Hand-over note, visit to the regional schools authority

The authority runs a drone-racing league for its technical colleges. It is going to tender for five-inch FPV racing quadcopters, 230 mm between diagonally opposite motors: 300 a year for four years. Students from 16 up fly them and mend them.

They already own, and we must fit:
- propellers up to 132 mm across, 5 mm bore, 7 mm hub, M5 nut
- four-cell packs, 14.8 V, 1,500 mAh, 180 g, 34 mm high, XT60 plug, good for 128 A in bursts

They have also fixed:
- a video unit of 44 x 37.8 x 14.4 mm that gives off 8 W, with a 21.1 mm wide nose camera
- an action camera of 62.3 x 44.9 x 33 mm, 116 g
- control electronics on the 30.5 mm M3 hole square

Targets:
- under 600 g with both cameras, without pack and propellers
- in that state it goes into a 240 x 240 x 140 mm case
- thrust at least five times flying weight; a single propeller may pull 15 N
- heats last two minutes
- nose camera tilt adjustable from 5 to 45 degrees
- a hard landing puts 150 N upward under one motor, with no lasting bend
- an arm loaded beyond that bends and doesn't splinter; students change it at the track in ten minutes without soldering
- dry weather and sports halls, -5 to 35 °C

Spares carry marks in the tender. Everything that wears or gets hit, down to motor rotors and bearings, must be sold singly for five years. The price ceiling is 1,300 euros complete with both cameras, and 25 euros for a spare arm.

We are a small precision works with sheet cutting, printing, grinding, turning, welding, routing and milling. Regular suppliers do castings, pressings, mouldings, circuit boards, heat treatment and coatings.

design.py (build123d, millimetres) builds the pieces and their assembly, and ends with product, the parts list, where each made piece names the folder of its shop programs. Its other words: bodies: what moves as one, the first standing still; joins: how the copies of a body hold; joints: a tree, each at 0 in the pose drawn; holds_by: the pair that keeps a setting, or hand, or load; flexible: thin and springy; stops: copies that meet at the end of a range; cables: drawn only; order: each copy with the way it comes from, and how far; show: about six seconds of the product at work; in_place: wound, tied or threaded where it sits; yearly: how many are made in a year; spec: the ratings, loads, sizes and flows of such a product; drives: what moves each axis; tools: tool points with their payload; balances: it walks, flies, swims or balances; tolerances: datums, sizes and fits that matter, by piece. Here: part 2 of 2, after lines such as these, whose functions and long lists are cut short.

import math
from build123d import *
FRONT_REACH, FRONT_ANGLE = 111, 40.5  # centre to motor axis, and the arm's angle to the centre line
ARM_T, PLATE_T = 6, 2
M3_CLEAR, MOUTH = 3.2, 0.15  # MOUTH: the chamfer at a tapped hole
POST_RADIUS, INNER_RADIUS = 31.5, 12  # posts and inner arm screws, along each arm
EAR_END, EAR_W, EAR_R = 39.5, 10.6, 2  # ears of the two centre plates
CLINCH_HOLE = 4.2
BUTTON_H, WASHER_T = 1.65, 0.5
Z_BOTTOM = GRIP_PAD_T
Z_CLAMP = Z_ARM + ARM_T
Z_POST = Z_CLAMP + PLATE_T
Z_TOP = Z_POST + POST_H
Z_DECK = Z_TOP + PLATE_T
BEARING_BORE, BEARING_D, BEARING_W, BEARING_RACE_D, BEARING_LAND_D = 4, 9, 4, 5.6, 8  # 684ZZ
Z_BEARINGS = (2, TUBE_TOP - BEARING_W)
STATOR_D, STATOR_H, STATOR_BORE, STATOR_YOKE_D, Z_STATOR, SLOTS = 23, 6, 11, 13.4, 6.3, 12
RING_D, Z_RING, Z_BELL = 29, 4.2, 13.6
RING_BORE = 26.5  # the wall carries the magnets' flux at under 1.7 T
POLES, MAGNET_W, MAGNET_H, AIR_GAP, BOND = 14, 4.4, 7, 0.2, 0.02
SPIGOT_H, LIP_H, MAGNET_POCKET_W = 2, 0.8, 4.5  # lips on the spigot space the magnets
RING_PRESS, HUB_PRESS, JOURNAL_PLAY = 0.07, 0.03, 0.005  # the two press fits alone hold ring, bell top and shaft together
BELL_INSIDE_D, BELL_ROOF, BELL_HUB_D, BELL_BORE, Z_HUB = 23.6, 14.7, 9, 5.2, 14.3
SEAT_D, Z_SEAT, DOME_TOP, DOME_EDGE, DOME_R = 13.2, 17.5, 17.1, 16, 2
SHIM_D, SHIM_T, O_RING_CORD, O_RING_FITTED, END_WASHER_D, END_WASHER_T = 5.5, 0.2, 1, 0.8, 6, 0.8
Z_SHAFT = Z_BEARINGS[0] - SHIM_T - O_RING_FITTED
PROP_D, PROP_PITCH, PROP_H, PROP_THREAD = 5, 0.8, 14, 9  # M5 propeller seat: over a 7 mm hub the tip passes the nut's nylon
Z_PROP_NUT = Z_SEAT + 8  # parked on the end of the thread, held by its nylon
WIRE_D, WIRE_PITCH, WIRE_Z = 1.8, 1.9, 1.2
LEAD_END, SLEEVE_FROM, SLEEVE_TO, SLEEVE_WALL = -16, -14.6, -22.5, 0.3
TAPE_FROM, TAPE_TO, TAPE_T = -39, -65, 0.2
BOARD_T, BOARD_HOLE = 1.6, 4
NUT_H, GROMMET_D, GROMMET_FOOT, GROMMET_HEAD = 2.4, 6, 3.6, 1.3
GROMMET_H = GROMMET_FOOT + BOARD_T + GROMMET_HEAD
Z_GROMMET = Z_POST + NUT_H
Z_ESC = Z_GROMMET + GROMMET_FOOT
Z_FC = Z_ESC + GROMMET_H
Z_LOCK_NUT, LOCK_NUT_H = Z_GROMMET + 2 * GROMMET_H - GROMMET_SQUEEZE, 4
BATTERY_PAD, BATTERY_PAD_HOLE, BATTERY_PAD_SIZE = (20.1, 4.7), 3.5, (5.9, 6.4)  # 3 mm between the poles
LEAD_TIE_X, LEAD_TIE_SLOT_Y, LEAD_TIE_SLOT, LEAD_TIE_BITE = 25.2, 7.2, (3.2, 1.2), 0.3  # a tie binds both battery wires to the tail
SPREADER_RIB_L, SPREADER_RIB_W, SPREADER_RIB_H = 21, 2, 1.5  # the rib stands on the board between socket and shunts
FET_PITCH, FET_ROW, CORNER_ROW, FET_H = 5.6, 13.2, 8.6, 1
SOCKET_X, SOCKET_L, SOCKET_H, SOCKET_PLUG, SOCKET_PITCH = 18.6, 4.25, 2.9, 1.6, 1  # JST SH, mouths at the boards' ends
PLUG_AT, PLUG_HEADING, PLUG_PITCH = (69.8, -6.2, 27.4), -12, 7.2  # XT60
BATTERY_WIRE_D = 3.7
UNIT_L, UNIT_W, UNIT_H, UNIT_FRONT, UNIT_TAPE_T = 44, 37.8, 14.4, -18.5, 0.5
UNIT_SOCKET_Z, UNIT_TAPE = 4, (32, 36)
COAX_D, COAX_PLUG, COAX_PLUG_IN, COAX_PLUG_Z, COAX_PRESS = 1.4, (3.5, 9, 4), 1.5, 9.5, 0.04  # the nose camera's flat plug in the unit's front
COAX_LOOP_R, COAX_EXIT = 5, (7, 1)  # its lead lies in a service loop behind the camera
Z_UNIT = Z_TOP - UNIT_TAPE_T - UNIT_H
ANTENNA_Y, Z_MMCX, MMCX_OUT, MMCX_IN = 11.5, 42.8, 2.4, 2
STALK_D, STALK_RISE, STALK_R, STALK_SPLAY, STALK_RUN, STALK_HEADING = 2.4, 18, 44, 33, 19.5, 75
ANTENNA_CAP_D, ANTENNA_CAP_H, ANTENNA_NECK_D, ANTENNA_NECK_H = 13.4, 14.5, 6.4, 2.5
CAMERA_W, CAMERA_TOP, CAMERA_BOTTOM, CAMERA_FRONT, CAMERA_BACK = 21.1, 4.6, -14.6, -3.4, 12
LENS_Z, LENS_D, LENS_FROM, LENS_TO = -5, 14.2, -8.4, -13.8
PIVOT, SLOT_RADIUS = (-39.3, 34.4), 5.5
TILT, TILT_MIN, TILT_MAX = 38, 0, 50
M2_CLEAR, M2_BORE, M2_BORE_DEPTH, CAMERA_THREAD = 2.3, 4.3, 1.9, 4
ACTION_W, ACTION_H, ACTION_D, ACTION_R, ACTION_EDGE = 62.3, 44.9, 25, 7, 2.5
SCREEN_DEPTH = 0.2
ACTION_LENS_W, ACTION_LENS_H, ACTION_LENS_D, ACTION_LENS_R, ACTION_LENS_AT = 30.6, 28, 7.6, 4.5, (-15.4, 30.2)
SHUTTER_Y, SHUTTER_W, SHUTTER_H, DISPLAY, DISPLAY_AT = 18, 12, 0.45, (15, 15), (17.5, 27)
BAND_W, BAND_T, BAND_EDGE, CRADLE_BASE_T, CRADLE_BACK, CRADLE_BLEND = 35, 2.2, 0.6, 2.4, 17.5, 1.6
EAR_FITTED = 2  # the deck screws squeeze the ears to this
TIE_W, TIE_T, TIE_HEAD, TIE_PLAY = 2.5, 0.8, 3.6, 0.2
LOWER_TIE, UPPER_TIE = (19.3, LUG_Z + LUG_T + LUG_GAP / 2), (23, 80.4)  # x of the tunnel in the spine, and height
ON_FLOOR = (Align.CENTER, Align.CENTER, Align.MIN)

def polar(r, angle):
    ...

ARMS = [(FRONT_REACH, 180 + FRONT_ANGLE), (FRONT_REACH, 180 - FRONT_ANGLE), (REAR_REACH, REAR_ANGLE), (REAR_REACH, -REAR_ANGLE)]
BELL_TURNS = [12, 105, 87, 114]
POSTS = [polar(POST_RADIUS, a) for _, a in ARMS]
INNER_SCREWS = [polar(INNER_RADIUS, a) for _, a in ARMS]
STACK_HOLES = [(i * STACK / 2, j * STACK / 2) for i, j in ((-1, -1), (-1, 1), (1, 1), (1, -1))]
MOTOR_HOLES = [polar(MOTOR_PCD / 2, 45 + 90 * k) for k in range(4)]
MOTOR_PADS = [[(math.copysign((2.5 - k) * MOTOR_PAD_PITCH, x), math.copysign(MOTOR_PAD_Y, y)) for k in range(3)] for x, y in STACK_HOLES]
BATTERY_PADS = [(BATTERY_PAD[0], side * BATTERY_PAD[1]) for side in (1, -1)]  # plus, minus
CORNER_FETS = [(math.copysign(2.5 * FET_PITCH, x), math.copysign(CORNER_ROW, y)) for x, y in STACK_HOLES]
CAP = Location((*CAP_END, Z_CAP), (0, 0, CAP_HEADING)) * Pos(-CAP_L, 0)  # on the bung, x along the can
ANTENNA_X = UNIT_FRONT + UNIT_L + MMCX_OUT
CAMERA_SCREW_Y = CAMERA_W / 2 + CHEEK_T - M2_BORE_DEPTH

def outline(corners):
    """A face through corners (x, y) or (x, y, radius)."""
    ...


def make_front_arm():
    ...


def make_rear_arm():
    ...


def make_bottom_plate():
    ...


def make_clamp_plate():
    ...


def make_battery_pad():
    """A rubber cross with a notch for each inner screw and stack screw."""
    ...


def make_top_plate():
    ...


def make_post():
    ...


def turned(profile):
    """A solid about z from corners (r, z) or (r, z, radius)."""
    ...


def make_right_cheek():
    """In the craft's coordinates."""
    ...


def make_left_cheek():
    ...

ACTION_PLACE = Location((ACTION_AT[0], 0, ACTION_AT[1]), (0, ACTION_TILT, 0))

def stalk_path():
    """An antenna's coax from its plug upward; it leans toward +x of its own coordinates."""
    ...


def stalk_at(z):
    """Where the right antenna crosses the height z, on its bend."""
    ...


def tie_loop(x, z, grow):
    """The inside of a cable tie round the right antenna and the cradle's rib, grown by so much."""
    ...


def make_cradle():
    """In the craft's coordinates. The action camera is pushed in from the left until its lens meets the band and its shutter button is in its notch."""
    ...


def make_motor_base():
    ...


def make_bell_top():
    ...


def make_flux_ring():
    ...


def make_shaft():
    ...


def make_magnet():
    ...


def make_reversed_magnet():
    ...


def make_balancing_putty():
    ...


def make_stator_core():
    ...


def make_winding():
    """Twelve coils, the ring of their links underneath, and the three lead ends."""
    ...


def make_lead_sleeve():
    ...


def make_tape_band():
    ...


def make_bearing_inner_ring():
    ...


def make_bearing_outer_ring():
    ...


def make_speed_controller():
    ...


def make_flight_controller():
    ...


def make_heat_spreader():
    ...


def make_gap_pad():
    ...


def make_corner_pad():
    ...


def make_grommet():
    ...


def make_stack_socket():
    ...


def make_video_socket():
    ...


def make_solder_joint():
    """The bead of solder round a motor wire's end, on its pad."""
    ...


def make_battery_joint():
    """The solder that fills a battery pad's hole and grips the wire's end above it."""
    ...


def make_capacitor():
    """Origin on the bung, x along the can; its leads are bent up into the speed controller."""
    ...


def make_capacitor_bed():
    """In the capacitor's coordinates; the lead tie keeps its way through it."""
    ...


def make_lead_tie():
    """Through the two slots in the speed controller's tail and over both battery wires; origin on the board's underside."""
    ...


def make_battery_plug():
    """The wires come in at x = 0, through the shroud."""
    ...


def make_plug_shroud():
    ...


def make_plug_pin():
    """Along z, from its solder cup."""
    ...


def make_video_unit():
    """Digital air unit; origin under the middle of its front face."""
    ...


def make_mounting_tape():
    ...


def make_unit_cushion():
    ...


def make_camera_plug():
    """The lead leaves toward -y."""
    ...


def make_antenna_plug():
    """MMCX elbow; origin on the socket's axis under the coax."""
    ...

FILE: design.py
def make_antenna():
    way, r, neck, h = stalk_path(), ANTENNA_CAP_D / 2, ANTENNA_NECK_D / 2, ANTENNA_NECK_H
    with BuildPart() as p:
        with BuildSketch():
            Circle(STALK_D / 2)
        sweep(path=way)
        add(turned([(0, 2), (1.7, 2), (1.9, 4), (1.9, STALK_RISE - 4), (1.5, STALK_RISE), (0, STALK_RISE)]))  # shrink sleeve
        split(bisect_by=Plane.XY.offset(2))
        with Locations(Plane(way @ 1, z_dir=way % 1)):
            add(turned([(0, -0.5), (neck - 0.8, -0.5), (neck, 0.5), (neck, h), (r, h, 2.5), (r, h + 4), (r - 0.25, h + 4.2), (r, h + 4.4),
                        (r - 0.2, h + ANTENNA_CAP_H, 2), (0, h + ANTENNA_CAP_H)]))
    return p.part


def make_nose_camera():
    """Level, with the origin on its pivot."""
    high, middle = CAMERA_TOP - CAMERA_BOTTOM, (CAMERA_TOP + CAMERA_BOTTOM) / 2
    with BuildPart() as p:
        with BuildSketch(Plane.YZ.offset(CAMERA_FRONT)):
            with Locations((0, middle)):
                RectangleRounded(CAMERA_W, high, 1.6)
        extrude(amount=CAMERA_BACK - CAMERA_FRONT)
        chamfer(p.edges().group_by(Axis.X)[0], 0.7)
        chamfer(p.edges().group_by(Axis.X)[-1], 1.4)
        with Locations(Location((0, 0, LENS_Z), (0, -90, 0))):  # lens holder
            add(turned([(0, 0), (8.6, 0), (8.6, 0.6 - CAMERA_FRONT), (7.6, 1.8 - CAMERA_FRONT), (6.8, -LENS_FROM), (0, -LENS_FROM)]))
        with BuildSketch(Plane.YZ.offset(CAMERA_FRONT)):  # recesses of its four case screws
            with Locations((0, middle)), GridLocations(15.8, 14.4, 2, 2):
                Circle(1.1)
        extrude(amount=1.2, mode=Mode.SUBTRACT)
        for z, way in ((CAMERA_TOP, -1), (CAMERA_BOTTOM, 1)):  # cooling ribs and the seam of the case
            with BuildSketch(Plane.XY.offset(z)):
                with Locations((2.6, 0)), GridLocations(0, 2, 1, 8):
                    Rectangle(5, 1)
                with Locations((-1.2, 0)):
                    Rectangle(0.3, CAMERA_W)
            extrude(amount=0.5 * way, mode=Mode.SUBTRACT)
        for side in (1, -1):
            with BuildSketch(Plane.XZ.offset(side * CAMERA_W / 2)):
                with Locations((0, 0), (0, -SLOT_RADIUS)):
                    Circle(2 / 2)
            extrude(amount=-side * CAMERA_THREAD, mode=Mode.SUBTRACT)
    return p.part


def make_nose_lens():
    """Along z, from the camera's pivot."""
    r = LENS_D / 2
    with BuildPart() as p:
        add(turned([(0, -LENS_FROM), (r, -LENS_FROM, 0.4), (r, -LENS_TO, 0.8), (r - 1.8, -LENS_TO), (r - 2.6, -LENS_TO - 0.8), (3.4, -LENS_TO - 0.8),
                    (2, -LENS_TO - 0.2, 3), (0, -LENS_TO - 0.2)]))
        with Locations((0, 0, -LENS_FROM + 0.8)), PolarLocations(r, 6, 30):  # grip notches
            Box(0.6, 1.2, LENS_FROM - LENS_TO, align=ON_FLOOR, mode=Mode.SUBTRACT)
    return p.part


def make_action_camera():
    """Upright, with the origin on the middle of its lower rear edge."""
    left, (lens_y, lens_z) = Plane.XZ.offset(ACTION_W / 2), ACTION_LENS_AT
    nose = -ACTION_D - ACTION_LENS_D
    with BuildPart() as p:
        with BuildSketch(Plane.YZ):
            RectangleRounded(ACTION_W, ACTION_H, ACTION_R, align=(Align.CENTER, Align.MIN))
        extrude(amount=-ACTION_D)
        fillet(p.edges().group_by(Axis.X)[0] + p.edges().group_by(Axis.X)[-1], ACTION_EDGE)
        with BuildSketch(Plane.YZ.offset(ACTION_EDGE - ACTION_D)):
            with Locations((lens_y, lens_z)):
                RectangleRounded(ACTION_LENS_W, ACTION_LENS_H, ACTION_LENS_R)
        extrude(amount=-ACTION_LENS_D - ACTION_EDGE)
        chamfer(p.edges().group_by(Axis.X)[0], 0.4)
        with BuildSketch(Plane.YZ.offset(nose)):  # bed of the cover glass
            with Locations((lens_y, lens_z)):
                RectangleRounded(ACTION_LENS_W - 2, ACTION_LENS_H - 2, ACTION_LENS_R - 1)
        extrude(amount=0.8, mode=Mode.SUBTRACT)
        with Locations(Location((nose, lens_y, lens_z), (0, 90, 0))):  # the lens behind it
            add(turned([(0, 0), (7, 0), (7, 0.8), (5, 3), (3.5, 3), (2, 2, 3), (0, 2)]), mode=Mode.SUBTRACT)
        with BuildSketch(Plane.YZ.offset(-ACTION_D)):  # status display
            with Locations(DISPLAY_AT):
                RectangleRounded(*DISPLAY, 1)
        extrude(amount=0.5, mode=Mode.SUBTRACT)
        with BuildSketch(Plane.YZ):  # touch screen
            with Locations((0, ACTION_H / 2)):
                RectangleRounded(50, 34, 3)
        extrude(amount=-SCREEN_DEPTH, mode=Mode.SUBTRACT)
        with BuildSketch(Plane.XY.offset(ACTION_H)):  # shutter button and its ring
            with Locations((-ACTION_D / 2, SHUTTER_Y)):
                RectangleRounded(SHUTTER_W, SHUTTER_W, 3)
        extrude(amount=SHUTTER_H)
        chamfer(p.edges().group_by(Axis.Z)[-1], SHUTTER_H / 3)
        with BuildSketch(Plane.XY.offset(ACTION_H + SHUTTER_H)):
            with Locations((-ACTION_D / 2, SHUTTER_Y)):
                Circle(3.3)
                Circle(2.7, mode=Mode.SUBTRACT)
        extrude(amount=-SHUTTER_H / 2, mode=Mode.SUBTRACT)
        with BuildSketch(Plane.XZ.offset(-ACTION_W / 2)):  # mode button
            with Locations((-ACTION_D / 2, 16)):
                RectangleRounded(9, 12, 2)
                RectangleRounded(8, 11, 1.5, mode=Mode.SUBTRACT)
        extrude(amount=0.4, mode=Mode.SUBTRACT)
        # Seams of the case, the port door and its latch, 0.4 deep all round the corners
        with BuildPart(mode=Mode.PRIVATE) as seams:
            with BuildSketch(left):
                for corners in ([(-17, ACTION_H + 1), (-17, 23.5, 4), (-22, 16, 3), (-22, -1), (-ACTION_D - 9, -1), (-ACTION_D - 9, ACTION_H + 1)],
                                [(-1.8, 24.3, 0.8), (-15.8, 24.3, 1), (-19.3, 17.5, 4), (-19.3, -1), (-1.8, -1)],
                                [(-8, 11, 1.4), (-14, 11, 1.4), (-14, 3.5, 1), (-8, 3.5, 1)]):
                    add(outline(corners) - offset(outline(corners), -0.35, mode=Mode.PRIVATE))
                with Locations((-21, 12.5)):
                    Circle(0.8)  # microphone
                with Locations((-ACTION_D - 9, ACTION_H / 2)):
                    Rectangle(2, ACTION_H + 4, mode=Mode.SUBTRACT)
            extrude(amount=-(ACTION_W - BAND_W) / 2)
            with BuildSketch(Plane.YZ):
                with Locations((0, ACTION_H / 2)):
                    RectangleRounded(ACTION_W - 0.8, ACTION_H - 0.8, ACTION_R - 0.4)
            extrude(amount=-ACTION_D, mode=Mode.SUBTRACT)
        add(seams.part, mode=Mode.SUBTRACT)
    return p.part


def make_cover_glass():
    with BuildPart() as p:
        with BuildSketch(Plane.YZ.offset(-ACTION_D - ACTION_LENS_D)):
            with Locations(ACTION_LENS_AT):
                RectangleRounded(ACTION_LENS_W - 2, ACTION_LENS_H - 2, ACTION_LENS_R - 1)
        extrude(amount=0.8)
    return p.part


def make_status_display():
    with BuildPart() as p:
        with BuildSketch(Plane.YZ.offset(-ACTION_D + 0.1)):
            with Locations(DISPLAY_AT):
                RectangleRounded(*DISPLAY, 1)
        extrude(amount=0.4)
    return p.part


def cable_tie(x, z, outward):
    """For the right antenna, about its own middle height, its head outward or inward; the left one is the same turned over."""
    loop = tie_loop(x, z, TIE_T)
    box = loop.bounding_box()
    with BuildPart() as p:
        with BuildSketch():
            add(loop)
            add(tie_loop(x, z, 0), mode=Mode.SUBTRACT)
        extrude(amount=TIE_W / 2, both=True)
        with Locations((stalk_at(z)[0] + 0.6, box.max.Y + 0.9 if outward else box.min.Y - 0.9)):
            Box(TIE_HEAD, TIE_HEAD - 1, TIE_HEAD)
    return p.part


def make_lower_tie():
    return cable_tie(*LOWER_TIE, False)


def make_upper_tie():
    return cable_tie(*UPPER_TIE, True)


# ---- Standard parts ----

def ring(bore, d, h):
    with BuildPart() as p:
        Cylinder(d / 2, h, align=ON_FLOOR)
        Hole(bore / 2)
    return p.part


def screw(d, length, head, key, socket):
    """head: its corners (r, z) from the rim to the top."""
    tip = 0.12 * d
    with BuildPart() as p:
        add(turned([(0, -length), (d / 2 - tip, -length), (d / 2, tip - length), (d / 2, 0), *head, (0, head[-1][1])]))
        with BuildSketch(Plane.XY.offset(head[-1][1])):
            RegularPolygon(key / 2, 6, major_radius=False)
        extrude(amount=-socket, mode=Mode.SUBTRACT)
    return p.part


def button_screw(length):
    """ISO 7380 M3."""
    return screw(3, length, [(2.85, 0), (2.85, 0.3), (2.2, 1.3, 2), (1.2, BUTTON_H)], 2, 1)


def m2_screw(length):
    """ISO 4762 M2."""
    return screw(2, length, [(1.9, 0), (1.9, 1.8), (1.7, 2)], 1.5, 1.1)


def nut(d, flats, h, extra=None):
    """extra: the corners (r, z) of its collar, and flange if it has one."""
    corner = flats / math.sqrt(3)
    with BuildPart() as p:
        with BuildSketch():
            RegularPolygon(corner, 6)
        extrude(amount=h)
        add(turned([(0, 0), (flats / 2, 0), (corner + 0.1, 0.4), (corner + 0.1, h - 0.4), (flats / 2, h), (0, h)]), mode=Mode.INTERSECT)
        for corners in extra or []:
            add(turned(corners))
        Hole(d / 2)
    return p.part


def make_stack_nut():
    return nut(3, 5.5, NUT_H)


def make_lock_nut():
    return nut(3, 5.5, NUT_H, [[(0, NUT_H), (2.6, NUT_H), (2.6, LOCK_NUT_H, 0.6), (0, LOCK_NUT_H)]])


def make_prop_nut():
    """M5, flanged, with a nylon insert."""
    return nut(PROP_D, 8, 4.8, [[(0, 0), (5.2, 0), (5.2, 0.8), (3.9, 1.7), (0, 1.7)], [(0, 4.8), (3.85, 4.8), (3.85, 6.8, 0.8), (2.9, 6.8), (2.7, 6.3), (0, 6.3)]])


def make_press_nut():
    with BuildPart() as p:
        add(turned([(1.5, -0.9), (CLINCH_HOLE / 2, -0.9), (CLINCH_HOLE / 2, 0), (3.15, 0), (3.15, 1.5), (1.5, 1.5)]))
    return p.part


def make_stack_washer():
    return ring(M3_CLEAR, 7, WASHER_T)


def make_arm_washer():
    return make_stack_washer()


def make_end_washer():
    return ring(2.2, END_WASHER_D, END_WASHER_T)


def make_bearing_shim():
    return ring(BEARING_BORE + 0.05, SHIM_D, SHIM_T)


def make_o_ring():
    with BuildPart() as p:
        Torus((BEARING_BORE + O_RING_CORD) / 2, O_RING_CORD / 2)
    return p.part


# ---- Places ----

MOTORS = [Location((*polar(reach, angle), Z_CLAMP), (0, 0, angle)) for reach, angle in ARMS]
BELLS = [Location(at.position, (0, 0, turn)) for at, turn in zip(MOTORS, BELL_TURNS)]
CAMERA = Location((PIVOT[0], 0, PIVOT[1]), (0, TILT, 0))
PLUG = Location(PLUG_AT, (0, 0, PLUG_HEADING))
OVER = Rot(180, 0, 0)

if __name__ == "__main__":
    front_arm, rear_arm, post, grommet = make_front_arm(), make_rear_arm(), make_post(), make_grommet()
    base, core, winding, sleeve, tape = make_motor_base(), make_stator_core(), make_winding(), make_lead_sleeve(), make_tape_band()
    bell, flux_ring, shaft, magnet = make_bell_top(), make_flux_ring(), make_shaft(), make_magnet()
    inner_ring, outer_ring, washer, prop_nut = make_bearing_inner_ring(), make_bearing_outer_ring(), make_end_washer(), make_prop_nut()
    press_nut, stack_nut, lock_nut, stack_washer = make_press_nut(), make_stack_nut(), make_lock_nut(), make_stack_washer()
    reversed_magnet, putty, shim, o_ring = make_reversed_magnet(), make_balancing_putty(), make_bearing_shim(), make_o_ring()
    battery_joint, corner_pad, cushion, arm_washer = make_battery_joint(), make_corner_pad(), make_unit_cushion(), make_arm_washer()
    m3x10, m3x12, m3x16, m3x30, m2x5, end_screw = *[button_screw(n) for n in (10, 12, 16, 30)], m2_screw(5), m2_screw(5)
    gap_pad, bead, pin, stack_socket = make_gap_pad(), make_solder_joint(), make_plug_pin(), make_stack_socket()
    antenna, antenna_plug, lower_tie, upper_tie = make_antenna(), make_antenna_plug(), make_lower_tie(), make_upper_tie()
    z_spreader = Z_ESC + BOARD_T
    assembly = Compound(children=[
        Pos(0, 0, Z_BOTTOM) * make_bottom_plate(),  # Bottom plate-1
        Location() * make_battery_pad(),  # Battery pad-1
        Pos(0, 0, Z_CLAMP) * make_clamp_plate(),  # Clamp plate-1
        Pos(0, 0, Z_TOP) * make_top_plate(),  # Top plate-1
        MOTORS[0] * Pos(0, 0, -ARM_T) * front_arm,  # Front arm-1
        MOTORS[1] * OVER * front_arm,  # Front arm-2
        MOTORS[2] * Pos(0, 0, -ARM_T) * rear_arm,  # Rear arm-1
        MOTORS[3] * OVER * rear_arm,  # Rear arm-2
        *[Pos(x, y, Z_POST) * post for x, y in POSTS],  # Post
        *[Pos(x, y, Z_POST) * press_nut for x, y in INNER_SCREWS],  # Press nut
        *[Pos(x, y, Z_BOTTOM) * OVER * arm_washer for x, y in INNER_SCREWS],  # Arm washer
        *[Pos(x, y, Z_BOTTOM - WASHER_T) * OVER * m3x12 for x, y in INNER_SCREWS],  # Inner arm screw
        *[Pos(x, y, Z_BOTTOM) * OVER * m3x16 for x, y in POSTS],  # Outer arm screw
        *[Pos(x, y, Z_BOTTOM) * OVER * stack_washer for x, y in STACK_HOLES],  # Stack washer
        *[Pos(x, y, Z_BOTTOM - WASHER_T) * OVER * m3x30 for x, y in STACK_HOLES],  # Stack screw
        *[Pos(x, y, Z_POST) * stack_nut for x, y in STACK_HOLES],  # Stack nut
        *[Pos(x, y, Z_GROMMET + k * GROMMET_H) * grommet for k in (0, 1) for x, y in STACK_HOLES],  # Grommet
        *[Pos(x, y, Z_LOCK_NUT) * lock_nut for x, y in STACK_HOLES],  # Lock nut
        *[Pos(x, y, Z_LOCK_NUT + LOCK_NUT_H) * cushion for x, y in STACK_HOLES],  # Unit cushion
        *[Pos(x, y, Z_DECK + EAR_FITTED) * m3x10 for x, y in POSTS],  # Deck screw
        *[at * base for at in MOTORS],  # Motor base
        *[at * core for at in MOTORS],  # Stator core
        *[at * winding for at in MOTORS],  # Winding
        *[at * sleeve for at in MOTORS],  # Lead sleeve
        *[at * Pos(0, 0, z) * outer_ring for at in MOTORS for z in Z_BEARINGS],  # Bearing outer ring
        *[at * Pos(0, 0, z) * inner_ring for at in MOTORS for z in Z_BEARINGS],  # Bearing inner ring
        *[at * Pos(x, y, -ARM_T) * OVER * m3x10 for at in MOTORS for x, y in MOTOR_HOLES],  # Motor screw
        *[at * shaft for at in BELLS],  # Shaft
        *[at * bell for at in BELLS],  # Bell top
        *[at * flux_ring for at in BELLS],  # Flux ring
        *[at * Rot(0, 0, k * 360 / POLES) * magnet for at in BELLS for k in range(0, POLES, 2)],  # Magnet
        *[at * Rot(0, 0, k * 360 / POLES) * reversed_magnet for at in BELLS for k in range(1, POLES, 2)],  # Reversed magnet
        *[at * putty for at in BELLS],  # Balancing putty
        *[at * Pos(0, 0, Z_BEARINGS[0] - SHIM_T) * shim for at in BELLS],  # Bearing shim
        *[at * Pos(0, 0, Z_SHAFT + O_RING_FITTED / 2) * o_ring for at in BELLS],  # O-ring
        *[at * Pos(0, 0, Z_SHAFT) * OVER * washer for at in BELLS],  # End washer
        *[at * Pos(0, 0, Z_SHAFT - END_WASHER_T) * OVER * end_screw for at in BELLS],  # End screw
        *[at * Pos(0, 0, Z_PROP_NUT) * prop_nut for at in BELLS],  # Prop nut
        *[at * tape for at in MOTORS],  # Tape band
        Pos(0, 0, Z_ESC) * make_speed_controller(),  # Speed controller-1
        Pos(0, 0, z_spreader) * make_heat_spreader(),  # Heat spreader-1
        *[Pos(0, side * FET_ROW, z_spreader + SPREADER_RIB_H) * gap_pad for side in (1, -1)],  # Gap pad
        *[Pos(x, y, z_spreader + SPREADER_RIB_H) * corner_pad for x, y in CORNER_FETS],  # Corner pad
        *[Pos(x, y, z_spreader) * bead for pads in MOTOR_PADS for x, y in pads],  # Solder joint
        *[Pos(x, y, z_spreader) * battery_joint for x, y in BATTERY_PADS],  # Battery joint
        Pos(LEAD_TIE_X, 0, Z_ESC) * make_lead_tie(),  # Lead tie-1
        CAP * make_capacitor(),  # Capacitor-1
        CAP * make_capacitor_bed(),  # Capacitor bed-1
        Pos(0, 0, Z_FC) * make_flight_controller(),  # Flight controller-1
        *[Pos(-SOCKET_X, 0, z + BOARD_T) * Rot(0, 0, 180) * stack_socket for z in (Z_ESC, Z_FC)],  # Stack socket
        Pos(SOCKET_X, 0, Z_FC + BOARD_T) * make_video_socket(),  # Video socket-1
        PLUG * make_battery_plug(),  # Battery plug-1
        PLUG * make_plug_shroud(),  # Plug shroud-1
        *[PLUG * Pos(0, side * PLUG_PITCH / 2) * Rot(0, 90, 0) * pin for side in (1, -1)],  # Plug pin
        Pos(UNIT_FRONT, 0, Z_UNIT) * make_video_unit(),  # Video unit-1
        Pos(0, 0, Z_TOP) * make_mounting_tape(),  # Mounting tape-1
        Pos(UNIT_FRONT + COAX_PLUG_IN, 0, Z_UNIT + COAX_PLUG_Z) * make_camera_plug(),  # Camera plug-1
        *[Pos(ANTENNA_X, side * ANTENNA_Y, Z_MMCX) * antenna_plug for side in (1, -1)],  # Antenna plug
        *[Pos(ANTENNA_X, side * ANTENNA_Y, Z_MMCX) * Rot(0, 0, side * STALK_HEADING) * antenna for side in (1, -1)],  # Antenna
        *[Pos(0, 0, LOWER_TIE[1]) * turn * lower_tie for turn in (Location(), OVER)],  # Lower tie
        *[Pos(0, 0, UPPER_TIE[1]) * turn * upper_tie for turn in (Location(), OVER)],  # Upper tie
        Location() * make_right_cheek(),  # Right cheek-1
        Location() * make_left_cheek(),  # Left cheek-1
        CAMERA * make_nose_camera(),  # Nose camera-1
        CAMERA * Location((0, 0, LENS_Z), (0, -90, 0)) * make_nose_lens(),  # Nose lens-1
        *[CAMERA * Location((0, side * CAMERA_SCREW_Y, z), (-90 * side, 0, 0)) * m2x5 for side in (1, -1) for z in (0, -SLOT_RADIUS)],  # Camera screw
        Location() * make_cradle(),  # Cradle-1
        ACTION_PLACE * make_action_camera(),  # Action camera-1
        ACTION_PLACE * make_cover_glass(),  # Cover glass-1
        ACTION_PLACE * make_status_display(),  # Status display-1
    ])

ROTORS = ["front left rotor", "front right rotor", "rear right rotor", "rear left rotor"]
SPINS = [-1, 1, -1, 1]  # seen from above, anticlockwise is +


def copies(piece, count, first=1):
    return [f"{piece}-{k}" for k in range(first, first + count)]


def of_motor(piece, m, each=1):
    return copies(piece, each, m * each + 1)


def point(at, x=0, y=0, z=0):
    return [round(v, 2) for v in (at * Pos(x, y, z)).position]


def way(at, x=0, y=0, z=0):
    return [round(v, 3) for v in (at * Pos(x, y, z)).position - at.position]


def motor_wire(m, k):
    """Wire k of a motor, counted from the post outward: under the tape, over the clamp plate's ear, round the post and up to its pad."""
    (reach, angle), (x, y), at = ARMS[m], MOTOR_PADS[m][k], MOTORS[m]
    out = 1 if m in (0, 2) else -1  # the side of the arm that faces the craft's flank
    lane, front = out * (k - 1) * WIRE_PITCH, reach == FRONT_REACH
    beside, rise = (((6.7, 6.6), (8, 5.3), (9.8, 4.5)) if front else ((3.8, 6.2), (5.8, 5.6), (7.8, 5)))[k]
    fan = out * beside - lane
    return {"d": WIRE_D, "finish": "#d2231e rubber", "through": [
        ["frame", point(at, LEAD_END, lane, WIRE_Z), way(at, -1)],
        ["frame", point(at, TAPE_TO + 0.5, lane, WIRE_Z), way(at, -1)],
        ["frame", point(at, EAR_END - reach, lane + fan * (0.32 if front else 0.55), PLATE_T + WIRE_Z + 0.1), way(at, -1, fan / 11, 0.45 - 0.07 * k)],
        ["frame", point(at, POST_RADIUS - reach, out * beside, rise), way(at, -1, out * (0.2 + 0.12 * k), 0.36)],
        ["frame", [x, y + math.copysign(1, y), Z_ESC + BOARD_T + WIRE_D / 2], [-math.copysign(0.8 - 0.1 * k, x), -math.copysign(0.8, y), 0.3]]]}


def battery_wire(side, finish, bow):
    z = Z_ESC + BOARD_T + BATTERY_WIRE_D / 2
    return {"d": BATTERY_WIRE_D, "finish": finish, "through": [
        *[["frame", [x, side * BATTERY_PAD[1], z], [1, 0, 0]] for x in (BATTERY_PAD[0], LEAD_TIE_X + TIE_W / 2)], ["frame", bow, [1, 0, 0]],
        ["frame", point(PLUG, 0, side * PLUG_PITCH / 2), way(PLUG, 1)], ["frame", point(PLUG, 6, side * PLUG_PITCH / 2), way(PLUG, 1)]]}


def harness(colours, start, bow, end):
    """Wires side by side that leave start (x, z), turn back at the x of bow, and enter end."""
    out = math.copysign(1, bow)
    lanes = [out * (k - (len(colours) - 1) / 2) * SOCKET_PITCH for k in range(len(colours))]
    return [{"d": 0.8, "finish": f"{colour} rubber", "through": [
        ["frame", [start[0], y, start[1]], [out, 0, 0]], ["frame", [bow, y, (start[1] + end[1]) / 2], UP], ["frame", [end[0], y, end[1]], [-out, 0, 0]]]}
        for colour, y in zip(colours, lanes)]


def camera_lead():
    """80 mm of coax: across behind the camera, so that tilting only bends it, and one and a half turns to its plug.
    Uncoiled, it lets the deck be plugged and unplugged 40 mm above its posts."""
    r, y, z = COAX_LOOP_R, COAX_PLUG[1] / 2, Z_UNIT + COAX_PLUG_Z
    left, right = [0, -1, 0], [0, 1, 0]
    rising = [((-y, z - 2 * r), left), ((-y - r, z - r), UP), ((-y, z), right)]
    turns = [*rising, ((y, z), right), ((y + r, z - r), DOWN), ((y, z - 2 * r), left), *rising]
    return {"d": COAX_D, "finish": "black rubber", "through": [
        ["nose camera", point(CAMERA, CAMERA_BACK, *COAX_EXIT), way(CAMERA, 1)],
        *[["frame", [UNIT_FRONT - 1 - 0.45 * (len(turns) - 1 - k), *at], heading] for k, (at, heading) in enumerate(turns)]]}


def motor_steps(m):
    one, up, down = lambda piece: of_motor(piece, m), [0, 0, 1], [0, 0, -1]
    lower, upper = zip(of_motor("Bearing outer ring", m, 2), of_motor("Bearing inner ring", m, 2))
    return [
        {"group": f"rotor {m + 1}", "steps": [
            {"put": one("Shaft")}, {"put": one("Bell top"), "from": up, "travel": 20}, {"put": one("Flux ring"), "from": down, "travel": 15},
            *[{"put": of_motor(magnet, m, POLES // 2), "from": down, "travel": 15} for magnet in MAGNETS],
            # The rotor is spun on a balancing stand, and putty brings it to G6.3: 0.04 g mm, or 0.4 N at full speed
            {"put": one("Balancing putty"), "in_place": "poured"}]},
        {"group": f"motor {m + 1}", "steps": [
            {"put": one("Motor base")}, {"put": list(upper), "from": up, "travel": 6},
            {"put": one("Stator core") + one("Winding") + one("Lead sleeve"), "from": up, "travel": 15},
            # A tube through the empty lower seat backs the upper inner ring; the lower bearing follows under a punch that covers both its rings
            {"put": [f"@rotor {m + 1}"], "from": up, "travel": 14}, {"put": list(lower), "from": down, "travel": 8},
            *[{"put": one(piece), "from": down, "travel": 4} for piece in ("Bearing shim", "O-ring", "End washer")],
            {"put": one("End screw"), "from": down, "travel": 8}]}]


def motor_joins(m):
    one = lambda piece: of_motor(piece, m)[0]
    return [[one("Bell top"), one("Shaft"), "press"], [one("Flux ring"), one("Bell top"), "press"], [one("Stator core"), one("Motor base"), "glue"],
            *[[c, one("Flux ring"), "glue"] for magnet in MAGNETS for c in of_motor(magnet, m, POLES // 2)], [one("Balancing putty"), one("Flux ring"), "glue"],
            *[[c, one("Motor base"), "press"] for c in of_motor("Bearing outer ring", m, 2)],
            # A push fit, so that the rotor pulls out once its end screw is off
            *[[c, one("Shaft"), "press"] for c in of_motor("Bearing inner ring", m, 2)],
            [one("Tape band"), ARM_COPIES[m], "glue"]]


def thread_locker(m):
    """The threads at one corner of the craft that have no nylon insert."""
    one = lambda piece: of_motor(piece, m)[0]
    pairs = [("End screw", "Shaft"), ("Inner arm screw", "Press nut"), ("Outer arm screw", "Post"), ("Deck screw", "Post"), ("Stack screw", "Stack nut")]
    return [[one(a), one(b), "glue"] for a, b in pairs] + [[c, one("Motor base"), "glue"] for c in of_motor("Motor screw", m, 4)]


def tap(male, d, pitch, start, end):
    return {"male": male, "d": d, "pitch": pitch, "from": start, "to": end}


ARM_COPIES = copies("Front arm", 2) + copies("Rear arm", 2)
UP, DOWN = [0, 0, 1], [0, 0, -1]
PLUG_BACK, WIRE_LEVEL = SOCKET_X + SOCKET_PLUG, BOARD_T + SOCKET_H / 2
MAGNETS = ("Magnet", "Reversed magnet")  # seven of each, in turn
FRAME = {"material": "aluminium 7075-T6", "finish": "#1b1c1d anodised aluminium"}
PRINT = {"material": "PA12", "finish": "#f4f4f2 plastic"}
STATOR = "wound stator 2306, 12 slots, 2750 rpm/V, 16.8 V 45 A, of a brushless motor"
XT60 = "XT60H plug 60 A with shroud"
ANTENNA = "antenna 5.8 GHz LHCP with MMCX elbow plug"
NOSE_CAMERA = "digital FPV camera 21 mm with lens"
ACTION_CAMERA = "action camera 62 x 45 x 33 with its own battery"

# Supply: a 4S pack (14.8 V, about 30 A over a flight, 128 A in bursts of a second or two) on the XT60 feeds the speed controller over two
# 14 AWG wires; the capacitor and a suppressor diode lie across it, and a regulator gives the gate drivers 10 V. As on every such craft there is
# no fuse and no switch: only pulling the plug isolates it. The pack, its strap and the propellers aren't fitted.
# Each motor (45 A peak) hangs on its own bridge of the speed controller by three 20 AWG wires; back EMF is its encoder.
# The eight-way harness takes the pack's voltage and the current signal up to the flight controller, and four throttle signals down.
# The flight controller makes 9 V for the video unit, which takes 0.9 A (six-way harness, with its serial and control links), 5 V and 3.3 V for itself.
# The video unit feeds the nose camera over its coaxial lead and is the radio receiver: its S.Bus line reaches the processor through an
# inverter, and disarming or a lost signal cuts all four bridges.
product = {
    "name": "Five-inch FPV racing quadcopter, 230 mm",
    "yearly": 300,
    "pieces": {
        "Bottom plate": {"folder": "bottom_plate", **FRAME},
        "Clamp plate": {"folder": "clamp_plate", **FRAME},
        "Top plate": {"folder": "top_plate", **FRAME},
        "Front arm": {"folder": "front_arm", **FRAME},
        "Rear arm": {"folder": "rear_arm", **FRAME},
        "Post": {"folder": "post", "material": "aluminium 6061-T6", "finish": "#222222 anodised aluminium"},
        "Right cheek": {"folder": "right_cheek", **PRINT},
        "Left cheek": {"folder": "left_cheek", **PRINT},
        "Cradle": {"folder": "cradle", "material": "TPU", "finish": PRINT["finish"]},  # 95 Shore A
        "Battery pad": {"folder": "battery_pad", "material": "rubber EPDM", "finish": "black rubber"},
        "Motor base": {"folder": "motor_base", "material": "aluminium 7075-T6", "finish": "#9a978c anodised aluminium"},
        "Bell top": {"folder": "bell_top", "material": "aluminium 7075-T6", "finish": "#9a978c anodised aluminium"},
        "Flux ring": {"folder": "flux_ring", "material": "steel C45", "finish": "#8a887e nickel"},
        "Shaft": {"folder": "shaft", "material": "stainless steel 420", "finish": "stainless steel"},
        "Heat spreader": {"folder": "heat_spreader", "material": "aluminium 6061-T6", "finish": "#d4d6d8 anodised aluminium"},

        "Speed controller": {"folder": "speed_controller", "material": "FR4", "finish": "black plastic"},
        "Flight controller": {"folder": "flight_controller", "material": "FR4", "finish": "black plastic"},
        "Stator core": {"bought": STATOR, "material": "electrical steel M270-35A", "finish": "#3c4450 paint", "grams": 7},
        "Winding": {"bought": STATOR, "material": "copper", "finish": "#4e1c10 copper", "grams": 6},
        "Lead sleeve": {"bought": STATOR, "material": "rubber", "finish": "black rubber", "grams": 0.1},
        "Magnet": {"bought": "arc magnet N52SH 4.4 x 7 x 1.5, north pole inside", "finish": "nickel", "grams": 0.35},
        "Reversed magnet": {"bought": "arc magnet N52SH 4.4 x 7 x 1.5, south pole inside", "finish": "nickel", "grams": 0.35},
        "Balancing putty": {"bought": "epoxy resin balancing putty", "material": "resin", "finish": "#2f62b5 plastic", "grams": 0.02},
        "Bearing outer ring": {"bought": "BEARING 684"},
        "Bearing inner ring": {"bought": "BEARING 684"},
        "Bearing shim": {"bought": "brass shim washer 4 x 5.5 x 0.2", "material": "brass C260", "finish": "brass", "grams": 0.02},
        "O-ring": {"bought": "ORING 4x1"},
        "End washer": {"bought": "wide washer DIN 9021, 2.2 x 6 x 0.8", "material": "steel", "finish": "zinc steel", "grams": 0.15},
        "End screw": {"bought": "ISO4762 M2x5"},
        "Prop nut": {"bought": "flanged nyloc propeller nut M5, 8 across flats", "material": "steel", "finish": "#7c8182 zinc steel", "grams": 1.6,
                     "threads": [tap(False, PROP_D, PROP_PITCH, [0, 0, 0], [0, 0, 6.3])]},
        "Motor screw": {"bought": "ISO7380 M3x10", "finish": "blackened steel"},
        "Inner arm screw": {"bought": "ISO7380 M3x12", "finish": "blackened steel"},
        "Outer arm screw": {"bought": "ISO7380 M3x16", "finish": "blackened steel"},
        "Stack screw": {"bought": "ISO7380 M3x30", "finish": "blackened steel"},
        "Deck screw": {"bought": "ISO7380 M3x10", "finish": "stainless steel"},
        "Camera screw": {"bought": "ISO4762 M2x5", "finish": "blackened steel"},
        "Press nut": {"bought": "CLINCH M3"},
        "Arm washer": {"bought": "ISO7089 M3", "finish": "blackened steel"},  # keeps the screw's tip flush in its nut, under the battery strap
        "Stack washer": {"bought": "ISO7089 M3", "finish": "blackened steel"},
        "Stack nut": {"bought": "ISO4032 M3", "finish": "blackened steel"},
        "Lock nut": {"bought": "ISO10511 M3", "finish": "blackened steel"},
        "Grommet": {"bought": "silicone stack grommet M3 for a 4 mm hole", "material": "silicone", "finish": "black rubber", "grams": 0.15},
        "Gap pad": {"bought": "double-sided adhesive thermal pad 21 x 5 x 0.5", "material": "silicone", "finish": "grey rubber", "grams": 0.1},
        "Corner pad": {"bought": "double-sided adhesive thermal pad 5 x 5 x 0.5", "material": "silicone", "finish": "grey rubber", "grams": 0.025},
        "Solder joint": {"bought": "solder SAC305, terminal of a motor wire", "material": "tin", "finish": "tin", "grams": 0.06},
        "Battery joint": {"bought": "solder SAC305, terminal of a battery wire", "material": "tin", "finish": "tin", "grams": 0.25},
        "Stack socket": {"bought": "JST SH socket and plug, 8 ways", "material": "PA6", "finish": "#e8e4d8 plastic", "grams": 0.2},
        "Video socket": {"bought": "JST SH socket and plug, 6 ways", "material": "PA6", "finish": "#e8e4d8 plastic", "grams": 0.15},
        "Capacitor": {"bought": "low-ESR electrolytic capacitor 470 uF 25 V, 10 x 12.5", "finish": "#2b3940 plastic", "grams": 1.8},
        "Capacitor bed": {"bought": "neutral-cure silicone adhesive", "material": "silicone", "finish": "black rubber", "grams": 0.25},
        "Lead tie": {"bought": "cable tie 2.5 x 60", "material": "PA6", "finish": "black plastic", "grams": 0.13, "flexible": True},
        "Battery plug": {"bought": XT60, "material": "PA6", "finish": "#e9c61c plastic", "grams": 1.3},
        "Plug shroud": {"bought": XT60, "material": "PA6", "finish": "#50544f plastic", "grams": 0.8},
        "Plug pin": {"bought": XT60, "material": "brass C360", "finish": "gold", "grams": 1.1},
        "Tape band": {"bought": "cloth tape 25 mm", "material": "fabric", "finish": "#202122 fabric", "grams": 0.25},
        "Video unit": {"bought": "digital video transmitter and radio receiver 5.8 GHz, 7.4 to 17.6 V 8 W", "material": "aluminium A380",
                       "finish": "#c4c4c2 paint", "grams": 37.6},
        # It leads the unit's heat into the top plate and the posts; acrylic
        "Mounting tape": {"bought": "double-sided thermally conductive tape 32 x 36 x 0.5", "material": "rubber", "finish": "grey rubber", "grams": 0.8},
        "Unit cushion": {"bought": "silicone washer 3 x 6 x 1.5", "material": "silicone", "finish": "black rubber", "grams": 0.04},
        "Camera plug": {"bought": "keyed micro-coaxial plug of the camera lead", "material": "PA6", "finish": "#b9bdb4 plastic", "grams": 0.2},
        "Antenna": {"bought": ANTENNA, "material": "PC", "finish": "#232625 plastic", "grams": 3.1},
        "Antenna plug": {"bought": ANTENNA, "material": "brass C360", "finish": "gold", "grams": 0.6},
        "Lower tie": {"bought": "cable tie 2.5 x 100", "material": "PA6", "finish": "black plastic", "grams": 0.15, "flexible": True},
        "Upper tie": {"bought": "cable tie 2.5 x 80", "material": "PA6", "finish": "black plastic", "grams": 0.15, "flexible": True},
        "Nose camera": {"bought": NOSE_CAMERA, "material": "aluminium A380", "finish": "#b9bdb4 paint", "grams": 6.2,
                        "threads": [tap(False, 2, 0.4, [0, side * CAMERA_W / 2, z], [0, side * (CAMERA_W / 2 - CAMERA_THREAD), z])
                                    for side in (1, -1) for z in (0, -SLOT_RADIUS)]},
        "Nose lens": {"bought": NOSE_CAMERA, "finish": "black plastic", "grams": 2},
        "Action camera": {"bought": ACTION_CAMERA, "material": "PC", "finish": "#26282a plastic", "grams": 114},
        "Cover glass": {"bought": ACTION_CAMERA, "material": "glass", "finish": "clear", "grams": 1.5},
        "Status display": {"bought": ACTION_CAMERA, "material": "glass", "finish": "#6f7f74 plastic", "grams": 0.5},
    },
    "bodies": {
        "frame": ["Bottom plate-1"],
        **{name: [c for piece, each in (("Shaft", 1), ("Bell top", 1), ("Flux ring", 1), *[(magnet, POLES // 2) for magnet in MAGNETS],
                                        ("Balancing putty", 1), ("Bearing inner ring", 2), ("Bearing shim", 1), ("O-ring", 1),
                                        ("End washer", 1), ("End screw", 1), ("Prop nut", 1)) for c in of_motor(piece, m, each)]
           for m, name in enumerate(ROTORS)},
        "nose camera": ["Nose camera-1", "Nose lens-1", *copies("Camera screw", 4)],
    },
    "joins": [
        *[j for m in range(4) for j in motor_joins(m)],
        # Medium thread locker, which a key undoes; on the camera's two pivot screws too, while its slot screws set the tilt
        *[j for m in range(4) for j in thread_locker(m)], *[[c, "Nose camera-1", "glue"] for c in ("Camera screw-1", "Camera screw-3")],
        *[[c, "Clamp plate-1", "press"] for c in copies("Press nut", 4)],
        ["Heat spreader-1", "Speed controller-1", "glue"], *[[c, "Heat spreader-1", "glue"] for c in copies("Gap pad", 2) + copies("Corner pad", 4)],
        ["Capacitor bed-1", "Speed controller-1", "glue"], ["Capacitor-1", "Capacitor bed-1", "glue"], ["Lead tie-1", "Speed controller-1", "tie"],
        ["Battery pad-1", "Bottom plate-1", "glue"],
        *[[c, "Speed controller-1", "solder"] for c in ["Capacitor-1", "Stack socket-1", *copies("Solder joint", 12), *copies("Battery joint", 2)]],
        *[[c, "Flight controller-1", "solder"] for c in ("Stack socket-2", "Video socket-1")],
        ["Mounting tape-1", "Top plate-1", "glue"], ["Video unit-1", "Mounting tape-1", "glue"],
        *[[c, "Video unit-1", "press"] for c in copies("Antenna plug", 2)],  # an MMCX plug's own snap ring holds it
        ["Camera plug-1", "Video unit-1", "press"],
        ["Right cheek-1", "Post-2", "press"], ["Left cheek-1", "Post-1", "press"],
        *[[c, "Cradle-1", "tie"] for c in copies("Lower tie", 2) + copies("Upper tie", 2)],
        ["Action camera-1", "Cradle-1", "press"],  # the band is stretched round it
        ["Nose lens-1", "Nose camera-1", "glue"], *[[c, "Action camera-1", "glue"] for c in ("Cover glass-1", "Status display-1")],
    ],
    "joints": [
        *[{"name": name, "type": "hinge", "on": "frame", "moves": name, "at": point(at, z=Z_STATOR), "axis": UP} for name, at in zip(ROTORS, MOTORS)],
        {"name": "camera tilt", "type": "hinge", "on": "frame", "moves": "nose camera", "at": point(CAMERA), "axis": [0, 1, 0],
         "range": [TILT_MIN - TILT, TILT_MAX - TILT], "holds_by": ["Camera screw-4", "Left cheek-1"]},
    ],
    "stops": [{"joint": "camera tilt", "at": end - TILT, "between": ["Camera screw-4", "Left cheek-1"]} for end in (TILT_MIN, TILT_MAX)],
    # 3.5 mN m/A at 30 A and 45 A, less the idle current; 31,000 rpm under a propeller
    "drives": [{"joint": name, "by": [f"Stator core-{m + 1}", f"Flux ring-{m + 1}"], "rated": 0.095, "peak": 0.15, "speed": 31000 * 6, "brake": False}
               for m, name in enumerate(ROTORS)],
    "tools": [{"on": "Cradle-1", "at": point(ACTION_PLACE, -ACTION_D / 2, 0, ACTION_H / 2), "payload_kg": 0.116},
              # The pack: its strap passes over the clamp plate and the flat press nuts, 3 mm under the speed controller's parts
              {"on": "Battery pad-1", "at": [0, 0, -17], "payload_kg": 0.18}],
    "balances": True,
    # The rotor's press fits stay tight at both ends of these bands, cold and at full speed; the hub bears the prop nut's nylon
    "tolerances": {
        "Flux ring": {"features": [{"at": [RING_BORE / 2, 0, Z_BELL - SPIGOT_H / 2], "size": "H7"}]},
        "Bell top": {"features": [{"at": [(RING_BORE + RING_PRESS) / 2, 0, Z_BELL - SPIGOT_H / 2], "size": "h7"},
                                  {"at": [BELL_BORE / 2, 0, (Z_HUB + Z_SEAT) / 2], "size": "H6"}]},
        "Shaft": {"features": [{"at": [(BELL_BORE + HUB_PRESS) / 2, 0, (Z_HUB + Z_SEAT) / 2], "size": "h5"}]},
    },
    "cables": [
        *[motor_wire(m, k) for m in range(4) for k in range(3)],
        battery_wire(1, "#b3241c rubber", [50, 2.6, 29.4]),
        battery_wire(-1, "black rubber", [48, -4.2, 29.8]),
        *harness(["red", "black", "yellow", "green", *["white"] * 4], (-PLUG_BACK, Z_ESC + WIRE_LEVEL), -PLUG_BACK - GROMMET_H / 2, (-PLUG_BACK, Z_FC + WIRE_LEVEL)),
        *harness(["red", "black", "white", "grey", "brown", "yellow"], (PLUG_BACK, Z_FC + WIRE_LEVEL), UNIT_FRONT + UNIT_L + 3,
                 (UNIT_FRONT + UNIT_L - 3, Z_UNIT + UNIT_SOCKET_Z)),
        camera_lead(),
    ],
    "order": [
        *[step for m in range(4) for step in motor_steps(m)],
        {"group": "clamp plate", "steps": [{"put": ["Clamp plate-1"]}, {"put": copies("Press nut", 4), "from": UP, "travel": 3}]},
        {"group": "speed controller", "steps": [
            {"put": ["Speed controller-1"]}, {"put": ["Stack socket-1"], "from": UP, "travel": 4}, {"put": copies("Grommet", 4), "from": DOWN, "travel": 5},
            {"put": copies("Battery joint", 2), "in_place": "poured"},  # soldered on the bench, the board preheated
            {"put": ["Lead tie-1"], "in_place": "tied"},
            {"put": ["Capacitor-1"], "from": DOWN, "travel": 6}, {"put": ["Capacitor bed-1"], "in_place": "poured"}]},
        {"group": "heat spreader", "steps": [
            {"put": ["Heat spreader-1"]}, {"put": copies("Gap pad", 2) + copies("Corner pad", 4), "from": DOWN, "travel": 3}]},
        {"group": "flight controller", "steps": [
            {"put": ["Flight controller-1"]}, {"put": ["Stack socket-2", "Video socket-1"], "from": UP, "travel": 4},
            {"put": copies("Grommet", 4, 5), "from": DOWN, "travel": 5}]},
        {"group": "nose", "steps": [
            {"put": ["Nose camera-1", "Nose lens-1"]},
            {"put": ["Right cheek-1"], "from": [0, 1, 0], "travel": 10}, {"put": copies("Camera screw", 2), "from": [0, 1, 0], "travel": 15},
            {"put": ["Left cheek-1"], "from": [0, -1, 0], "travel": 10}, {"put": copies("Camera screw", 2, 3), "from": [0, -1, 0], "travel": 15}]},
        {"group": "deck", "steps": [
            {"put": ["Top plate-1"]}, {"put": ["Mounting tape-1"], "from": DOWN, "travel": 3}, {"put": ["Video unit-1"], "from": DOWN, "travel": 5},
            *[{"put": [f"Antenna plug-{k}", f"Antenna-{k}"], "path": [[MMCX_IN + 0.1, 0, 0], [0, -side * 4.5, 0], [0, 0, 12]]} for k, side in ((1, 1), (2, -1))],
            {"put": ["Camera plug-1"], "from": [-1, 0, 0], "travel": 5}]},  # with the deck held over its posts
        {"put": ["Bottom plate-1"]},
        *[{"put": [c], "from": UP, "travel": 10} for c in ARM_COPIES],
        {"put": ["@clamp plate"], "from": UP, "travel": 10},
        {"put": copies("Arm washer", 4), "from": DOWN, "travel": 3},
        {"put": copies("Inner arm screw", 4), "from": DOWN, "travel": 14},
        {"put": copies("Outer arm screw", 4), "from": DOWN, "travel": 18},
        {"put": copies("Stack washer", 4), "from": DOWN, "travel": 3},
        {"put": copies("Stack screw", 4), "from": DOWN, "travel": 32},
        {"put": copies("Stack nut", 4), "from": UP, "travel": 22},
        {"put": copies("Post", 4), "from": UP, "travel": 10},
        *[{"put": [f"@motor {m + 1}"], "from": UP, "travel": 10} for m in range(4)],
        {"put": copies("Motor screw", 16), "from": DOWN, "travel": 12},
        {"put": ["@speed controller"], "from": UP, "travel": 40},
        {"put": copies("Solder joint", 12), "in_place": "poured"},  # soldered with an iron
        {"put": ["@heat spreader"], "from": UP, "travel": 30},
        {"put": ["Battery plug-1", "Plug shroud-1", *copies("Plug pin", 2)], "from": [1, 0, 0], "travel": 20},
        {"put": copies("Tape band", 4), "in_place": "wound"},
        {"put": ["@flight controller"], "from": UP, "travel": 30},
        {"put": copies("Lock nut", 4), "from": UP, "travel": 20},
        {"put": copies("Unit cushion", 4), "from": UP, "travel": 20},
        {"put": ["@nose"], "from": UP, "travel": 40},
        {"put": ["@deck"], "from": UP, "travel": 20},
        {"put": ["Cradle-1"], "path": [[0, 0, 0.5], [-10, 0, 0], [0, 0, 70]]},
        {"put": copies("Deck screw", 4), "from": UP, "travel": 12},
        {"put": copies("Lower tie", 2) + copies("Upper tie", 2), "in_place": "tied"},
        {"put": ["Action camera-1", "Cover glass-1", "Status display-1"], "from": [0, -1, 0], "travel": 55},
        {"put": ["Battery pad-1"], "from": DOWN, "travel": 5},
        {"put": copies("Prop nut", 4), "from": UP, "travel": 8},
    ],
    "show": [
        {"move": {"camera tilt": TILT_MIN - TILT}, "seconds": 1},
        {"move": {"camera tilt": TILT_MAX - TILT}, "seconds": 1},
        {"move": {"camera tilt": 0}, "seconds": 0.5},
        {"move": {name: spin * 360 for name, spin in zip(ROTORS, SPINS)}, "seconds": 1},
        {"move": {name: spin * 3600 for name, spin in zip(ROTORS, SPINS)}, "seconds": 3, "steady": True},
    ],
    "spec": {
        "grams": 540,
        "volts": 14.8,
        "mates": [["Clamp plate-1", "holes 30.5"], ["Shaft-1", "M5"]],
        "loads": [{"on": f"Shaft-{m + 1}", "newtons": 15, "way": UP} for m in range(4)],
    },
}
